We supply distribution boxes for homes and want our own miniature circuit breaker, of the kind that switches phase and neutral together in one module. We expect to need 2,000,000 a year.

1. Rating: 16 A, 230 V, 50 Hz, curve C to IEC 60898-1. It must carry 18.1 A, trip at 23.2 A, trip at once somewhere between 80 and 160 A, and break 4.5 kA.
2. One hand movement switches both conductors. Neutral closes first and opens last; it needs no overload protection of its own. OFF must isolate to the standard: 4 mm between open contacts, 4 kV impulse.
3. It must trip even while held ON. The true state of the contacts must show at the front, and OFF must be sealable with a 1 mm wire.
4. Switching takes 10 N at most; the control survives a 30 N push.
5. It hangs on a 35 x 7.5 mm rail (EN 60715) and comes off with a screwdriver. Width is one 18 mm module. The front passes a 46 mm high window in a cover plate whose back is 44 mm in front of the rail floor. The door leaves 80 mm from the rail floor. Height is at most 95 mm, release included.
6. Wires of 1 to 10 mm² and comb pins of 5 x 1.5 mm enter above and below, and are clamped from the front with a No. 2 driver at 1.2 N m. Finger-safe to IP20.
7. Our add-on modules sit against the right side and must be able to trip it. They need a 12 x 5 mm opening, 46.7 mm in front of the rail floor and 17.3 mm above the rail's centre, closed when unused. Their 3 mm locating pin sits at 46.5 mm and 15.6 mm below.
8. Breakers stand side by side, so each may give off 3 W at most at 16 A.
9. Works cost: 2.40 euro or less.
10. We make small electrical fittings in volume. Tools for the case must open straight, without side slides, and the line allows one adjustment per breaker.

# The design

**Eighteen millimetres for two poles**

Width is the hard limit. Two side walls of 1.3 mm and an insulating web of 1.1 mm leave 14.3 mm for both poles. Equal rooms would be 7.15 mm each, and a coil of 1.6 mm wire is already 9.4 mm across. The brief asks for no protection in the neutral, so I divide the width unequally: 10.1 mm for the phase, with both trips and the arc chute, and 4.2 mm for the neutral, with its contact, its plates and the toggle's spring.

The terminals can't follow that split, because every cage needs 5.1 mm inside for the comb pin and is 7.1 mm wide outside. They stand in pairs, 4.1 mm either side of the middle plane, above and below the mechanism, which the height limit allows. The web steps over to pass between them.

A case of two shells with one middle seam would need slides for four screw holes and four wire mouths. I use three mouldings instead: a partition that carries the web, a cover and a base. The two seams run through the axes of the screw holes, so each hole is moulded in halves and every case tool opens straight. The material is flame-retardant PA6-GF30. Five 2 mm steel rivets close the case. Screws would need threads and driving time, which the cost aim doesn't allow. Four rivets run in plastic bushes that overlap the seams by 3 mm; the fifth is the toggle's axle.

**One latch, three ways to open**

Both contact arms hang on one carrier, which turns on a 2 mm pin and passes through the web in a round journal. Two linked mechanisms would cost more parts and could get out of step. The neutral tip stands 0.5 mm higher than the phase tip, so it closes first and opens last.

The carrier swings 24°, of which 7° is overtravel. That leaves open gaps of 4.9 mm in the phase and 4.4 mm in the neutral. Each contact spring has a rate of 3.35 N/mm. With the play taken up it is compressed by about 2.15 mm in the phase, which gives 3.35 × 2.15 × 7.8/17.5 = 3.2 N at the contact. The neutral gets about 3.6 N.

A wire link joins toggle and carrier. The contacts load the carrier with 6.8 N × 17.5 mm and the opening spring with 9 N × 7 mm. The link acts 8.7 mm from the pin, so it carries about 21 N, and a little more as it passes dead centre. At ON the toggle stands 22° past dead centre and stays there.

To trip while the toggle is held, the link must give way. It could push on a catch that rests directly on the trip lever with its full load. With friction of 0.2, freeing 21 N at 5.5 mm radius takes 21 × 0.2 × 5.5/9.2 = 2.5 N at the bimetal's hook. The strip's stiffness is about 3.2 N/mm, so 0.8 mm of its movement would be lost in bending. I therefore let the link pass only 1.3 mm beside the catch's peg. The tooth, which has a lever of 5.9 mm about the peg, then bears about a fifth of the load at ON, and friction costs about 0.5 N. Trip lever, carrier and catch are PBT-GF30, because polyamide swells with moisture and the latch overlaps by only 0.5 mm.

The toggle isn't a safe sign of the contacts' state, so the carrier shows it: a red rim or a green flag behind a window. A welded contact holds the carrier back once the overtravel is used up, and green can't fill the window.

**Heat, magnet and arc**

For overload I choose a bimetal that carries the current itself, since a separate heater adds a part and a joint. It is 0.8 x 4.4 mm, and 24 mm of it is live: 0.5 × 0.024/3.5 = 3.4 mΩ, or 0.9 W at 16 A. It is brazed under a steel hairpin. The case grips one leg, and an M2 screw moves the other. The screw sits 9.7 mm from the bend and the hook 35.4 mm, so a turn of 0.4 mm moves the hook 1.5 mm. That is the one adjustment, made from above after the case is closed.

For short circuits a coil of 6.5 turns pulls a 4.2 mm plunger against a 1 N spring. I estimate a pull of 0.7 N at 80 A, so the plunger stays down. Pull grows with the square of the current, which gives 2.8 N at 160 A. Four turns would pull only 2.8 × (4/6.5)² = 1.1 N there and might not trip. The plunger's striker frees the latch, and the lever's pad then lifts the phase arm by about 1.5 mm without waiting for the carrier.

The arc runs along a horn and a runner, between two steatite tiles, into nine steel plates. Ten short arcs of about 30 V make 300 V.

**Wires and rail**

The terminal screw stands on the plate and draws a steel cage forward, so the case doesn't carry the clamping force. At 1.2 N m that force may reach 2 kN. A single 1 mm wall would give 1.4 turns of thread and about 250 MPa in shear. I fold the cage so that two walls are tapped together, which halves the stress. The plates are tinned brass, stamped in progressive dies.

A fixed hook takes the upper lip of the rail, and a sliding acetal clip takes the lower. A moulded spring tongue would save a piece but creeps under constant load, so a steel spring drives the clip.

The pivot pin and the calibration screw are bought, and the braids to the contact arms are cut from bought copper strand.

**Putting it together**

Magnet, bimetal, chute and neutral groups are joined on the bench. Carrier and toggle go into the partition from the right. The neutral carrier, pin, neutral groups and base follow from the left. The phase groups, catch, trip lever, link and clip are then laid in from the right, and the cover closes them. Rivets are rolled to length so that the toggle stays free. Calibration follows, and the port plug goes in last.

**Against the brief**

1. Overload: to be tested. I estimate that the strip bows 1.4 mm at 18.1 A and 2.3 mm at 23.2 A, and that tripping takes 2.2 mm. In still air it may bow half as much again, which would bring 18.1 A close to tripping. The M2 screw must then be set from the bow measured there. Instant trip: estimated at 96 A or a little more, to be tested. 4.5 kA: to be tested; 300 V of arc is just under the supply's 325 V peak.
2. Neutral order: the neutral leads by 0.5 mm as drawn. Open gap: about 4.3 mm at the neutral with play taken up, against 4 mm. Neither is shown until the tolerances of stop, carrier and arms are added up; if they take over 0.3 mm, the carrier must swing further. Impulse: to be tested.
3. Trip while held and state at the front: met by the layout. Sealing: met through a 1.3 mm hole for a breaker that stands alone; to be tested in a row. There the sunk hubs alone would leave only 0.6 mm between neighbours for a 1 mm wire, so each hub has a groove from this hole to its front edge, 1.1 mm deep from the side of the case. Two facing grooves give 2 × 1.1 = 2.2 mm, enough for the wires of both breakers. Threading the wire with the neighbours in place has to be tried before release. Until that works, nothing in a full row can be relied on to keep a breaker OFF while someone works on its circuit.
4. Switching force: estimated at 7 N, to be tested. 30 N push: to be tested. The handle's root sees 8 MPa at most, but the 1.4 mm lips of the case that stop it take about 30 × 12.3/7.5 = 49 N, and their stress must be worked out.
5. Width: 18 mm as drawn, with nothing to spare, so mouldings must be tested for it. Nose 45 mm of 46, 71 mm of 80 from the rail floor at mid-swing, 82.2 mm of 95 high with the clip drawn: met. The shoulders end 42.5 mm in front of the floor, behind the cover plate, and the clip's 3 mm of travel clears a 35 mm rail by 0.6 mm; the rail's tolerance has to be set against that.
6. Terminals: the cage opens 5.05 mm, and stranded 10 mm² is about 4.1 mm thick: met. The comb pin has 0.1 mm to spare in width, which cage and comb tolerances may use up; they need a sum. Live screws lie 7.6 mm down 6.2 mm holes and wire mouths are 5.2 mm wide, too narrow for the 12 mm test finger: IP20 met. 1.2 N m: to be tested, with an estimated 125 MPa in the cage's thread.
7. Add-on opening and pin hole: met, 12 x 5 mm and 3.3 mm wide, placed as asked. Tripping: a finger of the trip lever stands 3.4 mm inside the cover's face; the module's drawing must show that it reaches and moves this. The port may only be opened with the supply off.
8. Heat: estimated at 2.5 W, to be tested.
9. Cost: not costed, so 2.40 euro is open until parts and labour are priced. Straight-opening case tools, rivets, brass plates and the plain neutral pole serve it.
10. Straight tools for the case and one adjustment: met. 2,000,000 a year: not shown without cycle times, brazing above all.

Other trade-offs: the contacts butt without wiping, so their heating after the 4,000 operations of IEC 60898-1 is still to be measured. Play and flexing leave the carrier an estimated 3.6° short of its full ON position. The brazed bimetal group has to be stabilised at 300 °C, and the shop must add that step. A riveted breaker is replaced, not repaired.

design.py (build123d, millimetres) builds the pieces and their assembly, and ends with product, the parts list, where each made piece names the folder of its shop programs. Its other words: bodies: what moves as one, the first standing still; joins: how the copies of a body hold; joints: a tree, each at 0 in the pose drawn; stops: copies that meet at the end of a range; loops: pins that close a linkage; couples: gears, screws, belts and cables; followers: pushed along until they touch; springs: their two ends; order: each copy with the way it comes from, and how far; show: about six seconds of the product at work; stands: false if it is held, hung or bolted down; mounted: what a wall, door or bench holds; yearly: how many are made in a year; spec: the ratings, loads, sizes and flows of such a product; tools: tool points with their payload; harnesses: wires and cables with their ends, holds and runs, cut to length. Part 1 of 2:

FILE: design.py
"""1P+N miniature circuit breaker, C16, one module wide, switched OFF.

Pieces are drawn in the plane of the case: x from the rail floor to the back, v up from the middle
of the nose, and w across the width, with the phase pole at +w and the neutral pole at -w.
"""
from collections import namedtuple
from math import acos, asin, atan2, cos, degrees, dist, radians, sin

from build123d import *


def polar(radius, angle, centre=(0, 0)):
    return centre[0] + radius * cos(radians(angle)), centre[1] + radius * sin(radians(angle))


def turned(point, angle, centre=(0, 0)):
    return polar(point[1], angle + 90, polar(point[0], angle, centre))


def bearing(start, end):
    return degrees(atan2(end[1] - start[1], end[0] - start[0])) % 360


def corner(first, second, opposite):
    """A triangle's angle between its first two sides."""
    return degrees(acos((first**2 + second**2 - opposite**2) / (2 * first * second)))


Strip = namedtuple("Strip", "path thickness radius span tongue", defaults=[None])  # middle line; w from, to
Helical = namedtuple("Helical", "wire radius pitch turns legs")
Spring = namedtuple("Spring", "wire outer coils free fitted")

# Case
FRONT, NOSE_ROOT, SHOULDER, BACK = -60.5, -42.5, -39, 5.5
NOSE, END, HEEL = 22.5, 38.8, 36.9  # half heights
SIDE = 9  # half of an 18 mm module
INSIDE, SEAM, WALL, RIB = 7.7, 4.1, 1.4, 1.1
WEB, TERMINAL_WEB = (-3.5, -2.4), 0.45
PHASE, NEUTRAL = 2.65, -5.6  # middle planes of the poles
DRAFT, PLAY, EDGE = 0.6, 0.1, 0.6
RAIL_TOP, HOOK_TIP, LIP_SLOT, LEDGE = 17.6, 16.1, 1.1, -19.8  # rail TH 35, EN 60715
BACK_NOTCH, MARKER_X, MARKER_WIDTH = (5.7, 28.8), -33.8, 3.9
FIELD_DEPTH, GRIP, GRIP_DEPTH = 0.2, (7.3, 1.3), 0.2
GRIPS = [(x, v) for x in (-22.8, -12.6) for v in (31.3, 33.4)] + [(-17.7, -31.3), (-17.7, -33.4)]
PORT, PORT_SIZE = (-46.7, 17.3), (15.2, 7.2)
PORT_OPENING, PORT_COLLAR, PLUG_T, PLUG_LEG, BARB = (12, 5), 6.2, 0.75, 0.5, 0.3
DOWEL_HOLE, DOWEL_HOLE_D = (-46.5, -15.6), 3.3
WINDOW_V, WINDOW, WINDOW_T = 12, (3.4, 4.5), 2
HUB, HUB_R, PINHOLE_R, PINHOLE_D = (-56.6, -9.2), 7.2, 5.9, 1.3
RIVETS = [(-36.9, 27.2), (-35.4, -25.3), (-4.1, 32.4), (-4.1, -32.4), HUB]
RIVET_D, RIVET_HEAD, RIVET_SEAT, COUNTERBORE_D = 2, (3.1, 0.5), 8.3, 4.4
BUSH_R, LAP, VENT_X = 2, 3, (-8.45, -6.75)  # bushes round the rivets and tongues lap the seams

# Toggle and latch; what turns on the pivot is drawn as it stands when ON
HANDLE_OFF, THROW, HANDLE_REACH, HANDLE_ROOT, HANDLE_TIP = 223, 86, 12.3, 3.1, 1.95
DRUM_R, DRUM_END, HANDLE_END, AXLE_R = 7, 5.6, 8, 2.4
PIVOT, PIN_D, PIN_LENGTH, SLEEVE_D, SLEEVE_END = (-42.5, 7.5), 2, 16, 4, 6.4
CRANK_R, CRANK_ON = 4.8, 50.5  # at ON the toggle stands 22 degrees past dead centre
LINK_D, LINK_W, LINK_LEGS, RUNNING = 1.5, 6.6, (5.6, 3.3), 0.07
# The link passes 1.3 beside the catch's peg, so that the tooth bears a fifth of its load on the trip lever's strut
CATCH_AT, CATCH_PEG_R, CATCH_W, EYE_R, EYE_ON = polar(10.1, 162), 1.1, (3.5, 5.6), 3.3, 283
STRUT_R, STRUT_ON, LATCH_OVERLAP = 5.5, 198, 5
RESET = 9  # at OFF the link draws the catch back by this angle, so that the strut drops in behind its tooth
PLATE_W, LUG_W, TRIP_W, TRIP_HUB_R = 0.8, (-7.3, 4.2), (4.4, 5.6), 3
JOURNAL_R, KEY_FLATS, KEY_W, TIGHT = 3.5, 4.4, (-4.9, -3.65), 0.04  # the carrier's way through the web
PRESS, KEY_CORNER = 0.015, 0.5  # a light press fit, a side, for glass-filled hubs
TAIL_END, TAIL_EDGE, NOSE_EDGE = 8.3, -5.5, 4  # where striker and hook meet the trip lever
HAMMER_GAP = 7.5  # the angle from the trip lever's pad to the resting arm
FLAG_INNER, FLAG_R, FLAG_AT, FLAG_HALF, ON_FIELD = 9, 14.3, 137, 9.5, (146.7, 170)
FLAG_PEG, FLAG_PEG_R, FLAG_FOOT = 11.2, 0.9, WEB[1] + 0.4
ARM_T, ARM_RING_R, ARM_REACH, ARM_TAIL, SPRING_ARM, OVERTRAVEL = 1.2, 3.6, 17.5, 1.3, 7.8, 7
CRANK = polar(CRANK_R, CRANK_ON + THROW, HUB)
LATCHED_EYE, RESET_EYE = [polar(EYE_R, EYE_ON - back, CATCH_AT) for back in (0, RESET)]
LINK_LENGTH = dist(polar(CRANK_R, CRANK_ON, HUB), turned(LATCHED_EYE, 0, PIVOT))
SWING = bearing(PIVOT, CRANK) - corner(dist(PIVOT, CRANK), dist((0, 0), RESET_EYE), LINK_LENGTH) - bearing((0, 0), RESET_EYE)
CATCH, EYE = turned(CATCH_AT, SWING, PIVOT), turned(RESET_EYE, SWING, PIVOT)


def tripped(toggle):
    """How far the catch stands from its place at OFF while the contacts are open and the toggle is raised."""
    crank = polar(CRANK_R, CRANK_ON + THROW - toggle, HUB)
    return (bearing(CATCH, crank) + corner(dist(CATCH, crank), EYE_R, LINK_LENGTH) - bearing(CATCH, EYE) + 180) % 360 - 180


DEAD_CENTRE = max(range(THROW), key=tripped)
CATCH_SWING = tripped(DEAD_CENTRE)

# Springs
CONTACT_SPRING = Spring(wire=0.45, outer=3.2, coils=6, free=8, fitted=6.3)
OPENING_SPRING = Spring(wire=0.5, outer=4, coils=7, free=10.9, fitted=9.3)
PLUNGER_SPRING = Spring(wire=0.2, outer=2, coils=13, free=11.3, fitted=6.7)
CLIP_SPRING = Spring(wire=0.45, outer=3.4, coils=10, free=13.1, fitted=9.8)
TOGGLE_SPRING = Helical(wire=0.4, radius=2.9, pitch=0.46, turns=4.75, legs=(4.2, 9.5))
LATCH_SPRING = Helical(wire=0.35, radius=3.4, pitch=0.4, turns=3, legs=(7.5, 5.2))
TOGGLE_SPRING_AT, LATCH_SPRING_AT, PEG_R = (30, -4.6), (310, 7.2), 1  # angle and w of the first leg
OPENING_SEAT, CLIP_SEAT = (-54, 0.5), (0, -32.2)


def peg(spring, start, along):
    """Where a peg bears on a torsion spring's first leg (along < 0) or last leg (along > 0)."""
    return turned((spring.radius + spring.wire / 2 + PEG_R, along), start + (along > 0) * 360 * spring.turns)


POST, POST_FOOT_R = peg(LATCH_SPRING, LATCH_SPRING_AT[0], -6.3), 1.6

# Terminals, M4 for 1 to 10 mm2
TERMINAL_V, COLLAR_D, COLLAR_HEIGHT = 31.9, 8, 1
SCREW_D, SCREW_PITCH, SCREW_LENGTH, SCREW_HEAD, DRIVER_D = 4, 0.7, 9, (7, 2.6), 6.2  # for a No. 2 driver
TONGUE_X, TONGUE_T, TONGUE, TONGUE_ROOT, TONGUE_END = -20, 1.5, (1.7, 6.5), 27.35, 35.5
POCKET_V, POCKET_WALL, POCKET_BACK, MOUTH = (27.3, 35.65), 26.2, -13, 5.2
CAGE_TRAVEL = 5.05  # until the empty cage meets the tongue
CAGE = Strip([(-1.6, -2.38), (-1.6, 3.05), (6.45, 3.05), (6.45, -3.05), (-2.75, -3.05), (-2.75, 3.55)], 1, 0.5,
             (-4.45, 3.6))  # 5.1 wide inside, for a comb pin of 5 x 1.5
GUARD_END, GUARD_WIDTH = 10.35, 4  # the tail that shuts the mouth behind a raised cage
SLEEVE = (TONGUE_X + GUARD_END + 0.15, POCKET_V[1] - 1.5, 0.9)  # end, inner side and wall of its slot
SCREW_SEAT = TONGUE_X - TONGUE_T / 2 - SCREW_LENGTH
TERMINALS = [(v, w) for w in (SEAM, -SEAM) for v in (-TERMINAL_V, TERMINAL_V)]

# Magnetic trip; core, former, coil and plunger are drawn along z from the underside of the yoke's top
SOLENOID, SOLENOID_W, YOKE_GAP, YOKE_T, YOKE_BACK, YOKE_END = (-35, -4.6), 2.85, 13.4, 0.8, -40.6, -31
COIL, LEAD_R, LEAD_LENGTH = Helical(wire=1.6, radius=3.9, pitch=1.7, turns=6.5, legs=(5.2, 5.2)), 1.6, 4.1
FORMER_D, FORMER_BORE, FORMER_LENGTH, FORMER_FLANGE = 6.2, 4.62, 16.4, (7.8, 1)
CORE_D, CORE_LENGTH, SPIGOT_D, STAKE, SPRING_BORE = 4.2, 5.4, 3, (3.6, 0.4), 2.2
PLUNGER_D, PLUNGER_LENGTH, STROKE = 4.2, 8.55, 2.5
STRIKER_D, STRIKER_HEAD, STRIKER_LENGTH = 1.3, (2, 0.6), 14.1
YOKE_V = (SOLENOID[1] + YOKE_T / 2, SOLENOID[1] - YOKE_GAP - YOKE_T / 2)
YOKE = Strip([(YOKE_END, YOKE_V[0]), (YOKE_BACK, YOKE_V[0]), (YOKE_BACK, YOKE_V[1]), (YOKE_END, YOKE_V[1])],
             YOKE_T, YOKE_T, (WEB[1] + PLAY, INSIDE - PLAY))

# Current paths and thermal trip
TIP, NEUTRAL_LEAD = (3.4, 0.8, 3.4), 0.5  # the neutral tip stands higher and closes first
CONTACT = (PIVOT[0] + ARM_REACH, PIVOT[1] + TAIL_EDGE)
PHASE_SPAN, NEUTRAL_SPAN, NEUTRAL_TONGUE = (1.7, 7), (-7.5, -3.7), (-TONGUE[1], -TONGUE[0])
LINE_PLATE = Strip([(TONGUE_X, -TONGUE_END), (TONGUE_X, -24.3), (-28.25, -24.3), (-28.25, -17)],
                   TONGUE_T, TONGUE_T, PHASE_SPAN, TONGUE)
LOAD_PLATE = Strip([(TONGUE_X, TONGUE_END), (TONGUE_X, 24.15), (-11.8, 24.15)], TONGUE_T, TONGUE_T, PHASE_SPAN, TONGUE)
NEUTRAL_CONTACT = Strip([(TONGUE_X, -TONGUE_END), (TONGUE_X, 0.95), (-27.5, 0.95)],
                        TONGUE_T, TONGUE_T, NEUTRAL_SPAN, NEUTRAL_TONGUE)
NEUTRAL_PLATE = Strip([(TONGUE_X, TONGUE_END), (TONGUE_X, 22), (-27.5, 22)],
                      TONGUE_T, TONGUE_T, NEUTRAL_SPAN, NEUTRAL_TONGUE)
FIXED_CONTACT = Strip([(-28.4, -6.5), (-28.4, 0.6), (-20.7, 0.6), polar(13, 250, (-20.7, 0.6))], 1.2, 1.2, (-1.3, 4.8))
# Bimetal of 20e-6 /K and 0.5 ohm mm2/m, low-expansion side up; it bows 1.9 at 21 A
BIMETAL_X, BIMETAL_ROOT, BIMETAL_V, BIMETAL_T, BIMETAL_WIDTH, BIMETAL_BOW = (-34, 1), -2.3, 20.5, 0.8, 4.4, 3.5
# The support is a hairpin: the case grips its upper leg, and the captive screw draws the lower one up (sooner) or down (later)
SUPPORT = Strip([(-17.6, 25.4), (2.1, 25.4), (2.1, 21.8), (-2.6, 21.8), (-4.5, 22.9), (-10.6, 22.9)], 1, 0.7, (1.1, 7.1))
RUNNER = Strip([(-2.7, -17.3), (-2.7, 1), (-18.4, 9), (-18.4, 13.5), (-2.7, 20.1), (0.9, 20.1)], 0.8, 0.8, (-1.15, 6.45))
CALIBRATION, CALIBRATION_D, CALIBRATION_PITCH, CALIBRATION_LENGTH = (-7.6, 27.4), 2, 0.4, 5
CALIBRATION_HEAD, CALIBRATION_COLLAR, CALIBRATION_HOLE = (3.8, 2), 0.7, 2.6
HOOK_X, HOOK_W, HOOK_D, HOOK_LENGTH, HOOK_LEGS = -33.3, 7.15, 0.8, 10.9, (4.5, 2.8)

# Arc chute
SPLITTERS, SPLITTER_PITCH, SPLITTER_T, SPLITTER = 9, 2, 0.8, (7.9, 13.5)
CHUTE, CHEEK, CHEEK_T, TAB, TAB_SPREAD = (-12.9, -12.2), (18.8, 8), 0.6, 3, 0.4
SHIELD, SHIELD_T = [(-22.3, -6.9, 1), (-3.5, -6.9, 1), (-3.5, 3.5, 1), (-14.5, 9.3, 1), (-22.3, 9.3, 1)], 1

# Rail clip
CLIP_FRONT, CLIP_TAIL, CLIP_BACK, CLIP_TIP = -1.7, -40.4, 4.6, (1.45, -14.7)
CLIP_GUIDE = -20.6  # the rail floor goes on to here and backs the clip's nose
CLIP_TRAVEL, CLIP_SIDE, GROOVE_X, GROOVE_V = 3, 3.9, (1.75, 4.05), (-35.5, -22.5)
CLIP_SLOT = (-38.5, 1.6, 4.4)  # for a screwdriver


def figure(*points, radius=0):
    """A polygon; a third number, or radius, rounds a corner."""
    with BuildSketch() as sketch:
        Polygon(*[point[:2] for point in points])
        for x, y, *own in points:
            if rounding := own[0] if own else radius:
                fillet(sketch.vertices().sort_by_distance((x, y, 0))[0], rounding)
    return sketch.sketch


def block(x0, x1, v0, v1, radius=0):
    return figure((x0, v0), (x1, v0), (x1, v1), (x0, v1), radius=radius)


def disc(centre, radius):
    with BuildSketch() as sketch:
        with Locations(centre):
            Circle(radius)
    return sketch.sketch


def oval(centre, length, width, angle=0):
    with BuildSketch() as sketch:
        with Locations(centre):
            SlotOverall(length, width, rotation=angle)
    return sketch.sketch


def fan(inner, outer, start, end):
    with BuildSketch() as sketch:
        with BuildLine():
            for radius in inner, outer:
                CenterArc((0, 0), radius, start, end - start)
            for angle in start, end:
                Line(polar(inner, angle), polar(outer, angle))
        make_face()
    return sketch.sketch


def prism(sketch, start, end, draft=DRAFT):
    """The sketch at w = start, extruded to w = end and narrowing on the way."""
    root = Plane((0, 0, start), z_dir=(0, 0, end - start))
    solids = [Solid.extrude(Pos(Z=start) * face, (0, 0, end - start)) for face in sketch.faces()]
    return [s.draft([f for f in s.faces() if abs(f.normal_at().Z) < 0.5], root, draft) if draft else s for s in solids]


def turning(*profile):
    """A round piece from its half section (r, z)."""
    with BuildPart() as part:
        with BuildSketch(Plane.XZ):
            add(figure(*profile))
        revolve(axis=Axis.Z)
    return part.part


def bent_strip(strip):
    with BuildPart() as part:
        with BuildLine(mode=Mode.PRIVATE) as middle:
            FilletPolyline(*strip.path, radius=strip.radius + strip.thickness / 2)
        with BuildSketch(Plane.XY.offset(strip.span[0])):
            trace(middle.edges(), strip.thickness)
        extrude(amount=strip.span[1] - strip.span[0])
        if strip.tongue:  # steps over to the middle of the cage
            x, end = strip.path[0]
            root = TONGUE_ROOT if end > 0 else -TONGUE_ROOT
            tongue = block(x - strip.thickness / 2, x + strip.thickness / 2, root, end)
            add(prism(tongue, *strip.span, 0), mode=Mode.SUBTRACT)
            add(prism(tongue, *strip.tongue, 0))
    return part.part


def bent_wire(diameter, radius, *points):
    with BuildPart() as part:
        with BuildLine() as path:
            FilletPolyline(*points, radius=radius)
        with BuildSketch(Plane(points[0], z_dir=Vector(points[1]) - Vector(points[0]))):
            Circle(diameter / 2)
        sweep(path=path.wire())
    return part.part


def wound_wire(coil, legs=None):
    """Left-handed turns down the z axis from (radius, 0, 0), with a straight leg at each end."""
    first, last = [Plane((*polar(coil.radius, 360 * n), -coil.pitch * n), x_dir=polar(1, 360 * n), z_dir=polar(1, 360 * n + 90))
                   for n in (0, coil.turns)]
    before, after = legs or coil.legs
    with BuildPart() as part:
        with BuildLine() as path:
            Helix(coil.pitch, coil.pitch * coil.turns, coil.radius, direction=(0, 0, -1), lefthand=True)
        turn = path.edge().rotate(Axis.Z, -bearing((0, 0), tuple(path.edge() @ 0)))
        with BuildSketch(first):
            Circle(coil.wire / 2)
        sweep(path=turn, is_frenet=True)
        for plane, length in (first, -before), (last, after):
            with BuildSketch(plane):
                Circle(coil.wire / 2)
            extrude(amount=length)
    return part.part


def coil_spring(spring):
    with BuildPart() as part:
        with BuildSketch():
            Circle(spring.outer / 2)
            Circle(spring.outer / 2 - spring.wire, mode=Mode.SUBTRACT)
        extrude(amount=spring.fitted)
    return part.part


def case_outline():
    return figure((FRONT, NOSE, 0.8), (FRONT, -NOSE, 0.8), (NOSE_ROOT, -NOSE), (SHOULDER, -26), (SHOULDER, -END, 0.8),
                  (-10.6, -END), (-4.1, -HEEL), (BACK, -HEEL, 1), (BACK, -21.8), (3.3, LEDGE), (0, LEDGE), (0, RAIL_TOP),
                  (LIP_SLOT, RAIL_TOP), (1.5, HOOK_TIP), (BACK, HOOK_TIP, 0.8), (BACK, HEEL, 1), (-4.1, HEEL), (-10.6, END),
                  (SHOULDER, END, 0.8), (SHOULDER, 26), (NOSE_ROOT, NOSE))


def edge_notches():
    """What runs across the whole width: the handle's way between its two stops, and three grooves."""
    flank = [(0, HANDLE_ROOT + 0.03), (HANDLE_REACH, HANDLE_TIP + 0.03)]
    with BuildSketch() as sketch:
        add(figure(*[turned(p, HANDLE_OFF, HUB) for p in flank],
                   *[turned((x, -y), HANDLE_OFF - THROW, HUB) for x, y in reversed(flank)]))
        add(disc(BACK_NOTCH, 1.2))
        with Locations((MARKER_X, END), (MARKER_X, -END)):
            Rectangle(MARKER_WIDTH, 0.8)
    return sketch.sketch


def main_room():
    front, nose, back, channel = FRONT + WALL, NOSE - WALL, BACK - WALL, POCKET_BACK + RIB
    end, inner, wall = SLEEVE
    duct = [(channel, POCKET_WALL), (channel, inner - wall), (end + wall, inner - wall), (end + wall, 36.6, 0), (-6.45, 36.1, 0), (-6.45, 29.5, 2.2)]
    return figure((front, nose), (front, -nose), (YOKE_END + 1, -nose, 0), (YOKE_END + 1, -NOSE, 0), (-32.4, -NOSE), (-32.4, -POCKET_WALL),
                  *[(x, -v, *own) for x, v, *own in duct], (-3.2, -29.5), (-3.2, -18.6, 0), (-1, -18.6, 0), (-1, 18.6, 0),
                  (back, 18.6, 0), (back, 26.3), (3.1, 27.5), (3.1, 30.1), (back, 31.3), (back, 35.5), (-1.2, 35.5),
                  (-1.2, 29.5, 2.2), *reversed(duct), (-32.5, POCKET_WALL), (-34.4, 24.3), (-38.7, 24.3), (-41.9, nose), radius=0.5)


def terminal_pockets():
    """For cage and screw head; the wall between them takes the screwdriver's push."""
    head, shank = SCREW_HEAD[0] / 2 + 0.15, SCREW_D / 2 + 0.25
    with BuildSketch() as sketch:
        add(block(SCREW_SEAT + RIB, POCKET_BACK, *POCKET_V))
        add(block(SCREW_SEAT, POCKET_BACK, TERMINAL_V - shank, TERMINAL_V + shank))
        add(block(SCREW_SEAT - SCREW_HEAD[1] - 0.25, SCREW_SEAT + PLAY, TERMINAL_V - head, TERMINAL_V + head))
        mirror(about=Plane.XZ)
    return sketch.sketch


def corner_cores():
    with BuildSketch() as sketch:
        add(block(SHOULDER + WALL, -34.2, 36, 37.4, 0.4))
        mirror(about=Plane.XZ)
        add(figure((-41.2, -22.2), (-36.8, -22.2), (-38.7, -24.7), radius=0.5))
    return sketch.sketch


def seam_tongues(play=0):
    """They stand on the partition and enter a shell: a bush round each rivet but the toggle's, and a lap round each cage's guard."""
    end, inner, wall = SLEEVE
    x, v = RIVETS[0]
    with BuildSketch() as sketch:
        add(block(POCKET_BACK - play, end + wall + play, inner - play, POCKET_V[1] + wall + play))
        if play:  # the seat of a back bush is open to the duct
            add(oval(polar(2, 180, RIVETS[2]), 5, 2.7))
        else:
            add(block(POCKET_BACK, end, inner, POCKET_V[1]), mode=Mode.SUBTRACT)
        mirror(about=Plane.XZ)
        with Locations(RIVETS[1:4]):
            Circle(BUSH_R + play)
        add(disc((x, v), BUSH_R + play) & block(x - 0.9 - play, 0, 0, TERMINAL_V - DRIVER_D / 2))  # flat toward shoulder and screw hole
        if play:
            add(block(x - 0.9 - play, x + BUSH_R + play, v, TERMINAL_V))
    return sketch.sketch


def rivet_ways():
    """Through the partition and its bushes; they widen from the parting."""
    return [way for at in RIVETS[:4] for side in (1, -1) for way in prism(disc(at, (RIVET_D + PLAY) / 2), sum(WEB) / 2, side * (SEAM + LAP), -DRAFT)]


def phase_walls():
    """Walls that partition and cover share: the calibration screw's pocket, and the baffle between chute and line plate."""
    (x, v), half, height = CALIBRATION, CALIBRATION_HEAD[0] / 2 + 0.2, CALIBRATION_HEAD[1] + PLAY / 2
    with BuildSketch() as sketch:
        add(block(POCKET_BACK + 0.5, x + half + RIB, POCKET_WALL, v + height + RIB))
        add(block(x - half, x + half, v, v + height), mode=Mode.SUBTRACT)
        add(block(POCKET_BACK + RIB, x - half - RIB, v, v + height + RIB), mode=Mode.SUBTRACT)
        add(figure((-19, -26.7), (-17.8, -26.7), (-17.8, -22, 2.2), (-25.8, -22), (-25.8, -17.8), (-27, -17.8), (-27, -23.2, 1), (-19, -23.2, 1)))
    return sketch.sketch


def collars(start, end):
    """The raised rims round the screw holes, from a hole's axis at w = start to w = end."""
    with BuildPart() as part:
        with BuildSketch(Plane.YZ.offset(SHOULDER + 0.5)):
            with Locations([(v, (start + end) / 2) for v in (-TERMINAL_V, TERMINAL_V)]):
                SlotOverall(abs(end - start) + COLLAR_D, COLLAR_D, rotation=90)
        extrude(amount=-COLLAR_HEIGHT - 0.5)
        fillet(part.edges().group_by(Axis.X)[0], 0.5)
    return part.part


def seam_openings(side, reach):
    """Screw holes, wire mouths, plate slots and vents that are halved by a seam, toward w = reach."""
    seam = side * SEAM
    way = 1 if reach > seam else -1
    plate = PHASE_SPAN if side > 0 else NEUTRAL_SPAN
    plate_edge = plate[way > 0] + way * PLAY / 2
    face = TONGUE_X + TONGUE_T / 2
    with BuildPart() as part:
        for end in 1, -1:
            with Locations(Plane((SCREW_SEAT, end * TERMINAL_V, seam), z_dir=(-1, 0, 0))):
                Cylinder(DRIVER_D / 2, SCREW_SEAT - NOSE_ROOT, align=(Align.CENTER, Align.CENTER, Align.MIN))
            mouth = figure((face, end * 35), (face + MOUTH, end * 35), (face + MOUTH, end * 37), (face + MOUTH + 1, end * 40),
                           (face - 1, end * 40), (face, end * 37))
            add(prism(mouth, seam, seam + way * MOUTH / 2, 0))
            add(prism(block(POCKET_BACK - 1, SLEEVE[0], end * SLEEVE[1], end * POCKET_V[1]), seam, seam + way * (GUARD_WIDTH / 2 + 0.25), 0))
            add(prism(block(face - TONGUE_T - PLAY, face + PLAY, end * 26, end * 27.5), seam, plate_edge, 0))
        if side > 0:
            with Locations(Plane((CALIBRATION[0], POCKET_WALL, seam), z_dir=(0, 1, 0))):
                Cylinder((CALIBRATION_D + PLAY) / 2, END - POCKET_WALL, align=(Align.CENTER, Align.CENTER, Align.MIN))
        if side > 0 or way < 0:  # arc vents
            add(prism(block(*VENT_X, -40, -35), seam, seam + way * (3 if reach else 6)))
    return part.part


def arc_beds():
    """The low frame that seats a chute cheek and an arc shield."""
    with BuildSketch() as sketch:
        add(figure((-23.7, -17.4, 1), (-0.5, -17.4), (-0.5, 3.5), (-14.2, 10.7, 1), (-23.7, 10.7, 1)))
        offset(figure(*SHIELD), 0.3, mode=Mode.SUBTRACT)  # the tile is used as fired
        with Locations(CHUTE):
            Rectangle(CHEEK[0] + 2 * PLAY, CHEEK[1] + 2 * PLAY, mode=Mode.SUBTRACT)
    return sketch.sketch


def side_field():
    with BuildSketch() as sketch:
        add(figure((-31, 40, 0), (-31, 12.5), (-54, 12.5), (-54, HUB[1], 0), (-47.1, HUB[1], 0), (-42.6, -16, 1), (-31, -16),
                   (-31, -40, 0), (1.5, -40, 0), (1.5, -25.5), (-5.5, -25.5), (-5.5, 25.5), (1.5, 25.5), (1.5, 40, 0), radius=1.5))
        add(disc(HUB, 11), mode=Mode.SUBTRACT)
    return sketch.sketch


def shell_outside(side):
    """A shell before it is hollowed: side 1 is the cover, -1 the base."""
    seam, face, field = side * SEAM, side * SIDE, side * (SIDE - FIELD_DEPTH)
    with BuildPart() as part:
        add(prism(case_outline(), seam, face))
        rim = part.faces().sort_by(Axis.Z)[-(side > 0)].edges()
        chamfer(rim, EDGE)
        add(collars(seam, -seam) & prism(block(FRONT, 0, -END, END), seam, face, 0)[0])
        add(prism(edge_notches(), face, seam), mode=Mode.SUBTRACT)
        add(prism(disc(HUB, HUB_R), seam, face))
        add(prism(side_field(), face, face - side * FIELD_DEPTH, 45), mode=Mode.SUBTRACT)
        add(prism(disc(HUB, 7.5) - disc(HUB, 3.4), face, face - side * 0.3, 45), mode=Mode.SUBTRACT)
        for grip in GRIPS:
            add(prism(oval(grip, *GRIP), field, field - side * GRIP_DEPTH, 45), mode=Mode.SUBTRACT)
        for pocket in block(MARKER_X - MARKER_WIDTH / 2, MARKER_X + MARKER_WIDTH / 2, 36.4, 40), block(-1.9, 1, 10.5, 14.5):
            add(prism(pocket, face, face - side * 1.3, 0), mode=Mode.SUBTRACT)
        x, v = RIVETS[0]
        counterbores = [oval((x - 2, v), COUNTERBORE_D + 4, COUNTERBORE_D)] + [disc(at, COUNTERBORE_D / 2) for at in RIVETS[1:]]
        for counterbore, at in zip(counterbores, RIVETS):
            add(prism(counterbore, face, side * RIVET_SEAT, 10), mode=Mode.SUBTRACT)
            add(prism(disc(at, (RIVET_D + PLAY) / 2), face, seam, 0), mode=Mode.SUBTRACT)
        add(prism(disc(polar(PINHOLE_R, 180, HUB), PINHOLE_D / 2), face, seam, 0), mode=Mode.SUBTRACT)
        # The sealing wire runs forward in this groove, between neighbours
        add(prism(oval(polar(PINHOLE_R + 1, 180, HUB), PINHOLE_D + 2.1, PINHOLE_D + PLAY), face, face - side * 1.1, 0), mode=Mode.SUBTRACT)
        if side > 0:
            add(prism(oval(PORT, *PORT_SIZE), face, face - PLUG_T, 0), mode=Mode.SUBTRACT)
            add(prism(disc(DOWEL_HOLE, DOWEL_HOLE_D / 2), face, seam + 1.2), mode=Mode.SUBTRACT)
    return part.part


def make_shell(side):
    seam, floor = side * SEAM, side * INSIDE
    with BuildSketch() as room:
        add(main_room())
        add(figure((-57, 1.5), (-59.4, -3.2), (-61.1, -5.8), (-62.1, -7.5, 0.8), (-60.9, -9.2), (-59.9, -12.5), (-57, -14)))  # for crank and spring
        if side > 0:
            add(disc(DOWEL_HOLE, DOWEL_HOLE_D / 2 + RIB), mode=Mode.SUBTRACT)
    with BuildPart() as part:
        add(shell_outside(side))
        for hollow in room.sketch, block(*GROOVE_X, *GROOVE_V), block(-1.1, 0.65, GROOVE_V[0], -21.2, 0.4):
            add(prism(hollow, seam, floor), mode=Mode.SUBTRACT)
        add(prism(terminal_pockets(), seam, side * (2 * SEAM - TERMINAL_WEB)), mode=Mode.SUBTRACT)
        if side > 0:
            add(prism(phase_walls(), floor, seam))
        add(prism(seam_tongues(PLAY / 2), seam, side * (SEAM + LAP + PLAY / 2), 0), mode=Mode.SUBTRACT)
        add(prism(corner_cores(), seam, side * 6.4, 0), mode=Mode.SUBTRACT)
        add(prism(disc(HUB, DRUM_R + 0.3), seam, side * (DRUM_END + 0.15), 0), mode=Mode.SUBTRACT)
        add(seam_openings(side, floor), mode=Mode.SUBTRACT)
        add(prism(disc(HUB, AXLE_R) - disc(HUB, (RIVET_D + PLAY) / 2), floor, side * (DRUM_END + 0.15), 0))
        add(prism(block(-3, -0.5, 9.4, 15.6), floor, side * 6.6, 0))  # backs the edge pocket
        add(prism(disc(PIVOT, SLEEVE_D / 2 - PLAY if side > 0 else ARM_RING_R), floor, side * (SLEEVE_END + PLAY), 0))
        with Locations(Plane((*PIVOT, side * (SLEEVE_END + PLAY)), z_dir=(0, 0, -side))):
            CounterSinkHole(PIN_D / 2 + 0.02, PIN_D / 2 + 0.3, PIN_LENGTH / 2 - SLEEVE_END - PLAY / 2)
        if side > 0:
            add(prism(arc_beds(), floor, floor - SHIELD_T, 0))
            add(prism(oval(PORT, PORT_SIZE[0] + 1.2, PORT_SIZE[1] + 1.2), floor, PORT_COLLAR, 0))
            with Locations((*PORT, floor)):
                Box(*PORT_OPENING, 2 * (floor - SEAM), mode=Mode.SUBTRACT)
    return part.part


def make_cover():
    return make_shell(1)


def make_base():
    return make_shell(-1)


def partition_outside():
    """The partition before it is hollowed; it parts in the middle of its web."""
    parting = sum(WEB) / 2
    with BuildSketch() as outline:
        add(case_outline())
        add(edge_notches(), mode=Mode.SUBTRACT)
        add(disc(HUB, DRUM_R + 0.3), mode=Mode.SUBTRACT)
        add(block(CLIP_FRONT - 0.15, 0, -END, CLIP_GUIDE) + block(0, BACK + 1, -END, LEDGE), mode=Mode.SUBTRACT)  # the clip's way
        add(block(CLIP_FRONT - 1, 1.7, CLIP_SEAT[1] - WALL, CLIP_SEAT[1]))  # the clip spring's seat
    with BuildPart() as part:
        for seam in SEAM, -SEAM:
            add(prism(outline.sketch, parting, seam))
            for v in TERMINAL_V, -TERMINAL_V:
                add(prism(block(SHOULDER - COLLAR_HEIGHT, SHOULDER + 0.5, v - COLLAR_D / 2, v + COLLAR_D / 2, 0.5), parting, seam))
        add(rivet_ways(), mode=Mode.SUBTRACT)
    return part.part


def phase_ribs():
    """Ribs on the phase side of the web, each with the w of its top."""
    x, v = OPENING_SEAT
    seat = OPENING_SPRING.outer / 2 + PLAY
    yoke_back, yoke_top = YOKE_BACK - YOKE_T / 2 - PLAY, YOKE_V[0] + YOKE_T / 2 + PLAY
    stop = turned(POST, SWING, PIVOT)[0] + POST_FOOT_R
    over, under = [SUPPORT.path[0][1] + way * (SUPPORT.thickness / 2 - TIGHT) for way in (1, -1)]
    return [(arc_beds(), WEB[1] + SHIELD_T), (phase_walls(), SEAM),
            (figure((-3.5, -19), (-0.5, -19), (-0.5, 18.1), (4.5, 18.1), (4.5, 27.2), (-1.6, 27.2), (-1.6, over), (0.4, over),
                    (0.4, over + 0.15), (2.9, over + 0.15), (2.9, 19.65), (-2.2, 19.65), (-2.2, -17.45), (-3.5, -17.45)), SEAM),  # the skirt's foot
            # These grip load plate and bimetal support without play, so that wiring leaves the trip point alone
            (disc((-0.6, under - 1), 1), SEAM), (block(-17.4, -14.4, over, POCKET_WALL + 0.5), SEAM),
            (block(-17.6, -12.6, under - TONGUE_T - RIB, under - TONGUE_T), SEAM),
            (block(-4.25, -3.15, -19.5, -16.4), SEAM), (disc((-16.3, 11.3), 1.5), SEAM),  # hold the runner
            (block(-26.6, -23.6, -1.3, 0), SEAM),  # under the fixed contact
            (block(-26.5, -25, -POCKET_WALL - 0.5, -25.15), SEAM),  # under the line plate
            (figure((yoke_back - RIB, -21.5), (yoke_back, -21.5), (yoke_back, yoke_top), (stop + RIB, yoke_top),
                    (stop + RIB, yoke_top + RIB), (yoke_back - RIB, yoke_top + RIB)), SEAM),
            (block(YOKE_END + PLAY, YOKE_END + PLAY + RIB, -21.5, -17.5), SEAM),
            (block(stop, stop + 2.2, yoke_top, 0.8), PLATE_W),  # the carrier's stop
            (block(x - RIB, x + 1.5, v - seat - RIB, v + seat + RIB) - block(x, x + 2, v - seat, v + seat) - disc(HUB, DRUM_R + 0.25), 2.2),
            (block(FRONT + 1, FRONT + 3, WINDOW_V - 3.8, WINDOW_V + 3.8), SEAM)]


def window_section(play=0, through=0):
    with BuildSketch() as sketch:
        with Locations((FRONT + WINDOW_T / 2, WINDOW_V)):
            Rectangle(WINDOW_T + 2 * through, WINDOW[0] + play)
            with Locations((WINDOW_T / 4, 0)):
                Rectangle(WINDOW_T / 2 + play, WINDOW[0] + 2 + play)
    return sketch.sketch


def make_partition():
    with BuildPart() as part:
        add(partition_outside())
        for side, floor in (1, WEB[1]), (-1, WEB[0]):
            add(prism(main_room(), side * SEAM, floor), mode=Mode.SUBTRACT)
            for hollow in terminal_pockets(), corner_cores():
                add(prism(hollow, side * SEAM, side * TERMINAL_WEB), mode=Mode.SUBTRACT)
            add(prism(seam_tongues(), side * SEAM, side * (SEAM + LAP), 0))
        add(rivet_ways(), mode=Mode.SUBTRACT)
        for rib, top in phase_ribs():
            add(prism(rib, WEB[1], top))
        for side in 1, -1:
            add(seam_openings(side, 0), mode=Mode.SUBTRACT)
        skirt = figure((-4.15, -18.5), (-1.1, -18.5), (-1.1, 19.5), (-2.1, 19.5), (-2.1, -17.55), (-4.15, -17.55))
        add(prism(skirt, SEAM, 6.4, 0))
        skirt = figure((-2.1, 18.7), (4, 18.7), (4, 26.2), (3.2, 27.1), (-1.5, 27.1), (-1.5, 26.1), (3, 26.1), (3, 19.6), (-2.1, 19.6))
        add(prism(skirt, SEAM, SEAM + LAP, 0))  # round the bimetal's foot
        face = TONGUE_T / 2 + PLAY
        spring_peg = disc(turned(peg(TOGGLE_SPRING, TOGGLE_SPRING_AT[0], 8.2), 0, HUB), PEG_R)
        for rib in (block(-27, TONGUE_X - face - 1.5, -1.1, 0.15), block(TONGUE_X + face, TONGUE_X + face + RIB, -6, -2),
                    block(TONGUE_X - face - RIB, TONGUE_X - face, -8, -4), block(-27.5, -23.5, 22.85, 24.35), spring_peg):
            add(prism(rib, WEB[0], -INSIDE + 2 * PLAY))
        add(prism(disc(PIVOT, JOURNAL_R + 0.2), *WEB, 0), mode=Mode.SUBTRACT)
        add(prism(window_section(PLAY, through=1.5), SEAM, SEAM - WINDOW[1] - PLAY / 2), mode=Mode.SUBTRACT)
    return part.part


def make_window():
    with BuildPart() as part:
        with BuildSketch():
            add(window_section())
        extrude(amount=WINDOW[1] / 2, both=True)
    return part.part


def make_port_plug():
    x, barb = PORT_OPENING[0] / 2 - 0.05, PORT_COLLAR - SIDE + 0.05
    with BuildPart() as part:
        with BuildSketch() as plate:
            SlotOverall(PORT_SIZE[0] - 0.15, PORT_SIZE[1] - 0.15)
            with Locations((PORT_SIZE[0] / 2 + 0.2, 0)):
                Circle(1.3, mode=Mode.SUBTRACT)  # the pry notch
            fillet(plate.vertices().group_by(Axis.X)[-1], 0.6)
        extrude(amount=-PLUG_T)
        chamfer(part.edges().group_by(Axis.Z)[-1], 0.25)
        with BuildSketch(Plane.XZ):  # snap legs
            add(figure((x - PLUG_LEG, -PLUG_T), (x, -PLUG_T), (x, barb), (x + BARB + 0.05, barb - 0.25),
                       (x - 0.1, barb - 1.15), (x - PLUG_LEG, barb - 1.15)))
            mirror(about=Plane.YZ)
        extrude(amount=1.2, both=True)
    return part.part


RIVET_HEAD_PROFILE = [(0, RIVET_HEAD[1]), (RIVET_HEAD[0] / 2, RIVET_HEAD[1], 0.25), (RIVET_HEAD[0] / 2, 0), (RIVET_D / 2, 0)]
RIVET_BORE = (1.3, 0.8)


def make_rivet():
    bore, tail = RIVET_BORE[0] / 2, -2 * RIVET_SEAT
    return turning(*RIVET_HEAD_PROFILE, (RIVET_D / 2, tail), (1.5, tail), (1.5, tail - 0.35, 0.2), (bore, tail - 0.35, 0.3),
                   (bore, tail + RIVET_BORE[1]), (0, tail + RIVET_BORE[1]))  # rolled to length, so that the toggle stays free


LINK_SEAT = (LINK_D / 2 + RUNNING, LINK_D / 2 + RUNNING + 0.4)


def make_toggle():
    """Drawn in the OFF position."""
    handle = figure((0, -HANDLE_ROOT), (HANDLE_REACH, -HANDLE_TIP), (HANDLE_REACH, HANDLE_TIP), (0, HANDLE_ROOT))
    handle = Rot(Z=HANDLE_OFF) * (handle + disc((HANDLE_REACH, 0), HANDLE_TIP))
    crank, pinhole = polar(CRANK_R, CRANK_ON + THROW), polar(PINHOLE_R, 180)
    hollow = disc((0, 0), DRUM_R - 1.2) - disc((0, 0), AXLE_R) - disc(pinhole, 1.8)
    bosses = {1: disc(crank, 2.7), -1: disc(peg(TOGGLE_SPRING, TOGGLE_SPRING_AT[0], -3), PEG_R)}
    with BuildPart() as part:
        for side in 1, -1:
            add(prism(disc((0, 0), DRUM_R) + handle, 0, side * DRUM_END))
            add(prism(handle - disc((0, 0), HUB_R + 0.25), 0, side * HANDLE_END))
            add(prism(oval(polar(10.7, HANDLE_OFF), 5, 1.95, HANDLE_OFF), side * HANDLE_END, side * 0.6), mode=Mode.SUBTRACT)
            add(prism(hollow - bosses[side], side * DRUM_END, side * 0.6), mode=Mode.SUBTRACT)
            add(prism(oval(polar(PINHOLE_R + 1, 180), PINHOLE_D + 2.1, PINHOLE_D + PLAY), side * DRUM_END, 0), mode=Mode.SUBTRACT)
        with Locations((0, 0, DRUM_END)):  # leads the rivet in
            CounterSinkHole(RIVET_D / 2 + 0.08, RIVET_D / 2 + 0.6)
        with Locations((*crank, DRUM_END)):  # the link's seat
            CounterSinkHole(*LINK_SEAT, DRUM_END - 0.6, 70)
    return part.part


def make_link():
    return bent_wire(LINK_D, LINK_D, (0, 0, -LINK_LEGS[0]), (0, 0, 0), (LINK_LENGTH, 0, 0), (LINK_LENGTH, 0, -LINK_LEGS[1]))


SEAT_X, SEAT_HALF = -ARM_TAIL - CONTACT_SPRING.fitted, CONTACT_SPRING.outer / 2 + PLAY


def arm_lugs():
    """A contact spring's seat and its arm's stop."""
    with BuildSketch() as sketch:
        add(block(SEAT_X - 1.2, SEAT_X + 1.6, SPRING_ARM - SEAT_HALF - 0.9, SPRING_ARM + SEAT_HALF + 0.9))
        fillet(sketch.vertices().group_by(Axis.X)[0], 1.2)
        add(block(SEAT_X, 0, SPRING_ARM - SEAT_HALF, SPRING_ARM + SEAT_HALF), mode=Mode.SUBTRACT)
        add(block(ARM_TAIL, ARM_TAIL + 1.8, 5.5, SPRING_ARM + 1.2))
    return sketch.sketch.rotate(Axis.Z, -OVERTRAVEL)


def carrier_key(less=0):
    with BuildSketch() as sketch:
        Circle(JOURNAL_R - PLAY - less)
        Rectangle(3 * JOURNAL_R, KEY_FLATS - 2 * less, mode=Mode.INTERSECT)
        fillet(sketch.vertices(), KEY_CORNER - less)
    return sketch.sketch


def make_carrier():
    x, v = OPENING_SEAT[0] + OPENING_SPRING.fitted - PIVOT[0], OPENING_SEAT[1] - PIVOT[1]
    start = FLAG_AT - FLAG_HALF - 6
    with BuildSketch() as plate:
        add(figure((4, -1), (4.4, 9.6, 1), polar(FLAG_R - 1, start), polar(FLAG_R - 2, 150), polar(FLAG_R - 1, ON_FIELD[1]), (-10.5, 0.9), (-3, -1.5)))
        add(fan(FLAG_INNER, FLAG_R - 1, start, ON_FIELD[1]) + fan(FLAG_INNER, FLAG_R, *ON_FIELD))
        Circle(4.6)
        add(disc(POST, POST_FOOT_R))
        add(Rot(Z=-SWING) * figure((x, -2), (x, v + 1), (x - 1.6, v + 1), (x - 1.6, v - 1), (x, v - 1), (x, v - 2.1), (1, v - 2.1), (2.2, -2)))
    with BuildPart() as part:
        add(prism(plate.sketch, -PLATE_W, PLATE_W, 0))
        add(prism(arm_lugs(), PLATE_W, LUG_W[1]))
        add(prism(disc((0, 0), 3), PLATE_W, PHASE - ARM_T / 2 - PLAY))
        add(prism(disc(CATCH_AT, 2), PLATE_W, CATCH_W[0] - PLAY))
        add(prism(disc(CATCH_AT, CATCH_PEG_R), PLATE_W, CATCH_W[1], 0))
        add(prism(fan(FLAG_R - 1, FLAG_R, *ON_FIELD), PLATE_W, LUG_W[1]))
        add(prism(disc(polar(FLAG_PEG, FLAG_AT), FLAG_PEG_R), -PLATE_W, FLAG_FOOT, 0))
        add(prism(disc(POST, PEG_R + 0.06), PLATE_W, INSIDE - 2 * PLAY))
        add(prism(disc((0, 0), JOURNAL_R), -PLATE_W, KEY_W[1], 0) + prism(carrier_key(), *KEY_W, 0))
        Cylinder(SLEEVE_D / 2, 2 * SLEEVE_END)
        Hole(PIN_D / 2 + RUNNING)
    return part.part


def make_neutral_carrier():
    """Pressed on the carrier's key behind the web, where it covers the journal's gap."""
    top = SPRING_ARM + SEAT_HALF + 1.1
    with BuildSketch() as plate:
        add(figure((3.4, 0), (3.4, top, 1), (SEAT_X - 1.3, top, 1.4), (SEAT_X - 1.3, 3.6, 1), (-4, 0)))
        add(block(SEAT_X, -0.8, SPRING_ARM - SEAT_HALF - 0.4, SPRING_ARM + SEAT_HALF), mode=Mode.SUBTRACT)
        Circle(JOURNAL_R + 1.2)
    with BuildPart() as part:
        add(prism(plate.sketch.rotate(Axis.Z, -OVERTRAVEL), *KEY_W, 0))
        add(prism(arm_lugs(), KEY_W[1], LUG_W[0]))
        add(prism(carrier_key(PRESS), *KEY_W, 0), mode=Mode.SUBTRACT)
    return part.part


def make_flag():
    """The green field, which stands behind the window at OFF; the carrier's red rim takes its place at ON."""
    with BuildPart() as part:
        add(prism(fan(FLAG_INNER, FLAG_R, -FLAG_HALF, FLAG_HALF) - disc((FLAG_PEG, 0), FLAG_PEG_R - PRESS / 3), FLAG_FOOT, -PLATE_W, 0))
        add(prism(fan(FLAG_R - 0.98, FLAG_R, -FLAG_HALF, FLAG_HALF), -PLATE_W, LUG_W[1]))
    return part.part


def make_catch():
    """Drawn about its peg. Once the tooth is free, the strut rides on the rim behind it."""
    tooth = Vector(polar(STRUT_R, STRUT_ON)) - Vector(CATCH_AT)
    tip = bearing((0, 0), tuple(tooth))
    with BuildPart() as part:
        with BuildSketch(Plane.XY.offset(CATCH_W[0])):
            add(fan(2, tooth.length, tip + RESET - CATCH_SWING - 6, tip))
            add(figure((0, 0), (tooth.X, tooth.Y), polar(2.5, STRUT_ON - 90, tuple(tooth)), polar(2.2, tip + 70)))  # the tooth lies flat on the strut
            Circle(2.2)
        extrude(amount=CATCH_W[1] - CATCH_W[0])
        Hole(CATCH_PEG_R + RUNNING)
        with Locations((*polar(EYE_R, EYE_ON), CATCH_W[1])):
            CounterSinkHole(*LINK_SEAT, counter_sink_angle=70)
    return part.part


def make_trip_lever():
    low, high = TRIP_W
    post = bearing((0, 0), POST) + degrees(asin((PEG_R + 0.02) / dist((0, 0), POST)))
    hammer = [turned((x, -1.25), -OVERTRAVEL - HAMMER_GAP) for x in (8.8, 5.6)]
    with BuildSketch() as plate:
        Circle(TRIP_HUB_R)
        add(fan(2, STRUT_R, STRUT_ON - LATCH_OVERLAP, STRUT_ON + 30))  # the strut under the catch's tooth
        add(figure((0, 0), polar(9, post), (1, -8.9, 0.5), (3, TAIL_EDGE, 1), (TAIL_END, TAIL_EDGE), (TAIL_END, -3.1, 0.5), (7.2, 0, 1), (7, NOSE_EDGE, 0.5),
                   (10.4, NOSE_EDGE), (10.4, NOSE_EDGE + 1.4, 0.6), (5.5, NOSE_EDGE + 1.4, 2), (1, 2)))
        add(figure((0, 2), (2.7, 3.4), (-0.5, 10.6, 0.8), (-2.4, 9.8, 0.8), (0, 5, 2)))  # an accessory trips it here, through the port
    with BuildPart() as part:
        add(prism(plate.sketch, low, high, 0))
        add(prism(disc((0, 0), TRIP_HUB_R), PHASE + ARM_T / 2 + PLAY, INSIDE - 2 * PLAY, 0))
        add(prism(figure((5, TAIL_EDGE), (hammer[0][0], TAIL_EDGE), *hammer), low, 1.5, 0))  # the striker drives this pad on against the contact arm
        add(prism(disc(peg(LATCH_SPRING, LATCH_SPRING_AT[0], 4), PEG_R), high, 7, 0))
        Hole(SLEEVE_D / 2 + RUNNING)
    return part.part


ARM_BORE = SLEEVE_D + 0.2
ARM_HEEL = ARM_BORE / 2 + ARM_T  # the tripped catch swings past it
ARM_NIB = [(-ARM_TAIL, SPRING_ARM + 0.85), (-2.6, SPRING_ARM + 0.85, 0.4), (-2.6, SPRING_ARM - 0.85, 0.4), (-ARM_TAIL, SPRING_ARM - 0.85)]
ARM = [(ARM_RING_R, -1.3, 1), (11.5, -1.2, 2), (15.3, TAIL_EDGE, 2), (19.2, TAIL_EDGE, 2), (21.8, -2.6, 0.8), (20.6, -1.2, 0.8), (17, -2, 2),
       (12.6, 2.3, 3), (ARM_RING_R, 2.3, 0.6), (ARM_TAIL, 4.2, 0.6), (ARM_TAIL, 9.8, 0.6), (-ARM_TAIL, 9.8, 0.6), *ARM_NIB,
       (-ARM_TAIL, ARM_RING_R, 0.4), (-ARM_HEEL, 1.2, 3.2), (-ARM_HEEL, -ARM_RING_R, 3.2), (2.4, -ARM_RING_R, 2)]


def make_contact_arm():
    with BuildPart() as part:
        with BuildSketch():
            add(figure(*ARM))
            Circle(ARM_BORE / 2, mode=Mode.SUBTRACT)
        extrude(amount=ARM_T / 2, both=True)
    return part.part


def make_contact_tip():
    with BuildPart() as part:
        Box(*TIP, align=(Align.CENTER, Align.MAX, Align.CENTER))
        fillet(part.edges().filter_by(Axis.Y), 0.5)
    return part.part


def make_line_plate():
    return bent_strip(LINE_PLATE)


def make_load_plate():
    return bent_strip(LOAD_PLATE)


def make_neutral_plate():
    return bent_strip(NEUTRAL_PLATE)


def make_neutral_contact():
    return bent_strip(NEUTRAL_CONTACT)


def make_fixed_contact():
    return bent_strip(FIXED_CONTACT)


def make_arc_runner():
    return bent_strip(RUNNER)


def make_bimetal_support():
    with BuildPart() as part:
        add(bent_strip(SUPPORT))
        with Locations(Plane((CALIBRATION[0], SUPPORT.path[-1][1], SEAM), z_dir=(0, 1, 0))):
            Cylinder((CALIBRATION_D + SUPPORT.thickness) / 2, SUPPORT.thickness / 2 + CALIBRATION_COLLAR, align=(Align.CENTER, Align.CENTER, Align.MIN))
            Hole(CALIBRATION_D / 2)
        with Locations(Plane((CALIBRATION[0], SUPPORT.path[0][1], SEAM), z_dir=(0, 1, 0))):
            Cylinder(CALIBRATION_HOLE / 2, SUPPORT.thickness, mode=Mode.SUBTRACT)
    return part.part


def make_bimetal():
    with BuildPart() as part:
        with Locations((BIMETAL_X[0], BIMETAL_V, SEAM)):
            Box(BIMETAL_X[1] - BIMETAL_X[0], BIMETAL_T, BIMETAL_WIDTH, align=(Align.MIN, Align.MIN, Align.CENTER))
        fillet(part.edges().filter_by(Axis.Y), 0.5)
    return part.part


def make_thermal_hook():
    return bent_wire(HOOK_D, HOOK_D, (0, 0, -HOOK_LEGS[0]), (0, 0, 0), (HOOK_LENGTH, 0, 0), (HOOK_LENGTH, 0, -HOOK_LEGS[1]))

def make_calibration_screw():
    r, length, (head, height) = CALIBRATION_D / 2, CALIBRATION_LENGTH, CALIBRATION_HEAD
    with BuildPart() as part:
        add(turning((0, height), (head / 2, height, 0.2), (head / 2, 0), (r, 0), (r, 0.25 - length), (r - 0.25, -length), (0, -length)))
        with BuildSketch(Plane.XY.offset(height)):
            RegularPolygon(0.75, 6, major_radius=False)
        extrude(amount=-1.1, mode=Mode.SUBTRACT)
    return part.part


GUARD_ROOT = CAGE.span[1] - CAGE.thickness - CAGE.radius


def make_cage():
    floor, end = CAGE.path[2][0], CAGE.span[1] - CAGE.thickness / 2
    guard = CAGE._replace(path=[(floor, 0), (floor, end), (GUARD_END, end)], span=(-GUARD_WIDTH / 2, GUARD_WIDTH / 2))
    with BuildPart() as part:
        add(bent_strip(CAGE))
        add(prism(block(floor - CAGE.thickness / 2 - CAGE.radius, GUARD_END, -5, 5), GUARD_ROOT, CAGE.span[1], 0), mode=Mode.SUBTRACT)
        add(bent_strip(guard).rotate(Axis.X, 90))
        with Locations(Plane.YZ):
            Hole(SCREW_D / 2, 4)
    return part.part


CROSS = [turned(p, a) for a in range(0, 360, 90) for p in ((0.5, -0.5), (2.3, -0.5), (2.3, 0.5))]  # recess No. 2 with upright arms
CROSS_DEPTH, CROSS_CONE = 2, (3.6, 1.6)


def screw_profile(shank):
    head, height = SCREW_HEAD
    cone = [(0, height - CROSS_DEPTH), (CROSS_CONE[1] / 2, height - CROSS_DEPTH), (CROSS_CONE[0] / 2, height)]
    return [*cone, (head / 2, height, 0.3), (head / 2, 0), (shank, 0), (shank, -SCREW_LENGTH), (0, -SCREW_LENGTH)]


def make_terminal_screw():
    with BuildPart() as part:
        add(turning(*screw_profile(SCREW_D / 2)))
        add(prism(figure(*CROSS), SCREW_HEAD[1], SCREW_HEAD[1] - CROSS_DEPTH, 0), mode=Mode.SUBTRACT)
    return part.part


YOKE_HOLES = (SPIGOT_D + PLAY / 2, FORMER_D + PLAY)


def make_yoke():
    with BuildPart() as part:
        add(bent_strip(YOKE))
        for v, diameter in zip(YOKE_V, YOKE_HOLES):
            with Locations(Plane((SOLENOID[0], v, SOLENOID_W), z_dir=(0, 1, 0))):
                Hole(diameter / 2, YOKE_T)
    return part.part


def make_coil():
    r, drop, reach = COIL.radius, -COIL.pitch * COIL.turns, COIL.legs[0]
    lead = bent_wire(COIL.wire, LEAD_R, (r, -1, 0), (r, -reach, 0), (r, -reach, LEAD_LENGTH))
    with BuildPart() as part:
        add(wound_wire(COIL, legs=(1, 1)))
        with Locations((0, 0, 0), Location((0, 0, drop), (0, 180, 0))):
            add(lead, clean=False)
    return part.part


def former_bore():
    return prism(disc((0, 0), FORMER_BORE / 2), -FORMER_LENGTH, 0, 0.52)


def make_former():
    flange = -YOKE_GAP - YOKE_T
    with BuildPart() as part:
        for end in 0, -FORMER_LENGTH:
            add(prism(disc((0, 0), FORMER_D / 2), flange, end, 0.52))
        add(prism(disc((0, 0), FORMER_FLANGE[0] / 2), flange, flange - FORMER_FLANGE[1], 0))
        add(former_bore(), mode=Mode.SUBTRACT)
    return part.part


CORE_BORE, CORE_SEAT = STRIKER_D + 0.2, PLUNGER_SPRING.fitted - STROKE - CORE_LENGTH


def make_core():
    bore, top = CORE_BORE / 2, YOKE_T + STAKE[1]
    return turning((bore, top), (STAKE[0] / 2, top), (STAKE[0] / 2, YOKE_T), (SPIGOT_D / 2, YOKE_T), (SPIGOT_D / 2, 0), (CORE_D / 2, 0),
                   (CORE_D / 2, -CORE_LENGTH), (SPRING_BORE / 2, -CORE_LENGTH), (SPRING_BORE / 2, CORE_SEAT), (bore, CORE_SEAT))


PLUNGER = [(0, -PLUNGER_LENGTH), (PLUNGER_D / 2 - 0.3, -PLUNGER_LENGTH), (PLUNGER_D / 2, 0.3 - PLUNGER_LENGTH), (PLUNGER_D / 2, 0),
           (STRIKER_HEAD[0] / 2 + PLAY, 0), (STRIKER_HEAD[0] / 2 + PLAY, -STRIKER_HEAD[1]), (0, -STRIKER_HEAD[1])]
STRIKER = [(0, -STRIKER_HEAD[1]), (STRIKER_HEAD[0] / 2, -STRIKER_HEAD[1]), (STRIKER_HEAD[0] / 2, 0), (STRIKER_D / 2, 0),
           (STRIKER_D / 2, STRIKER_LENGTH), (0, STRIKER_LENGTH)]


def make_plunger():
    return turning(*PLUNGER)


def make_striker():
    """It insulates the solenoid from the open contact arm; the plunger spring holds it in its seat."""
    with BuildPart() as part:
        with BuildSketch():
            add(figure(*STRIKER))
        revolve(axis=Axis.Y)
    return part.part
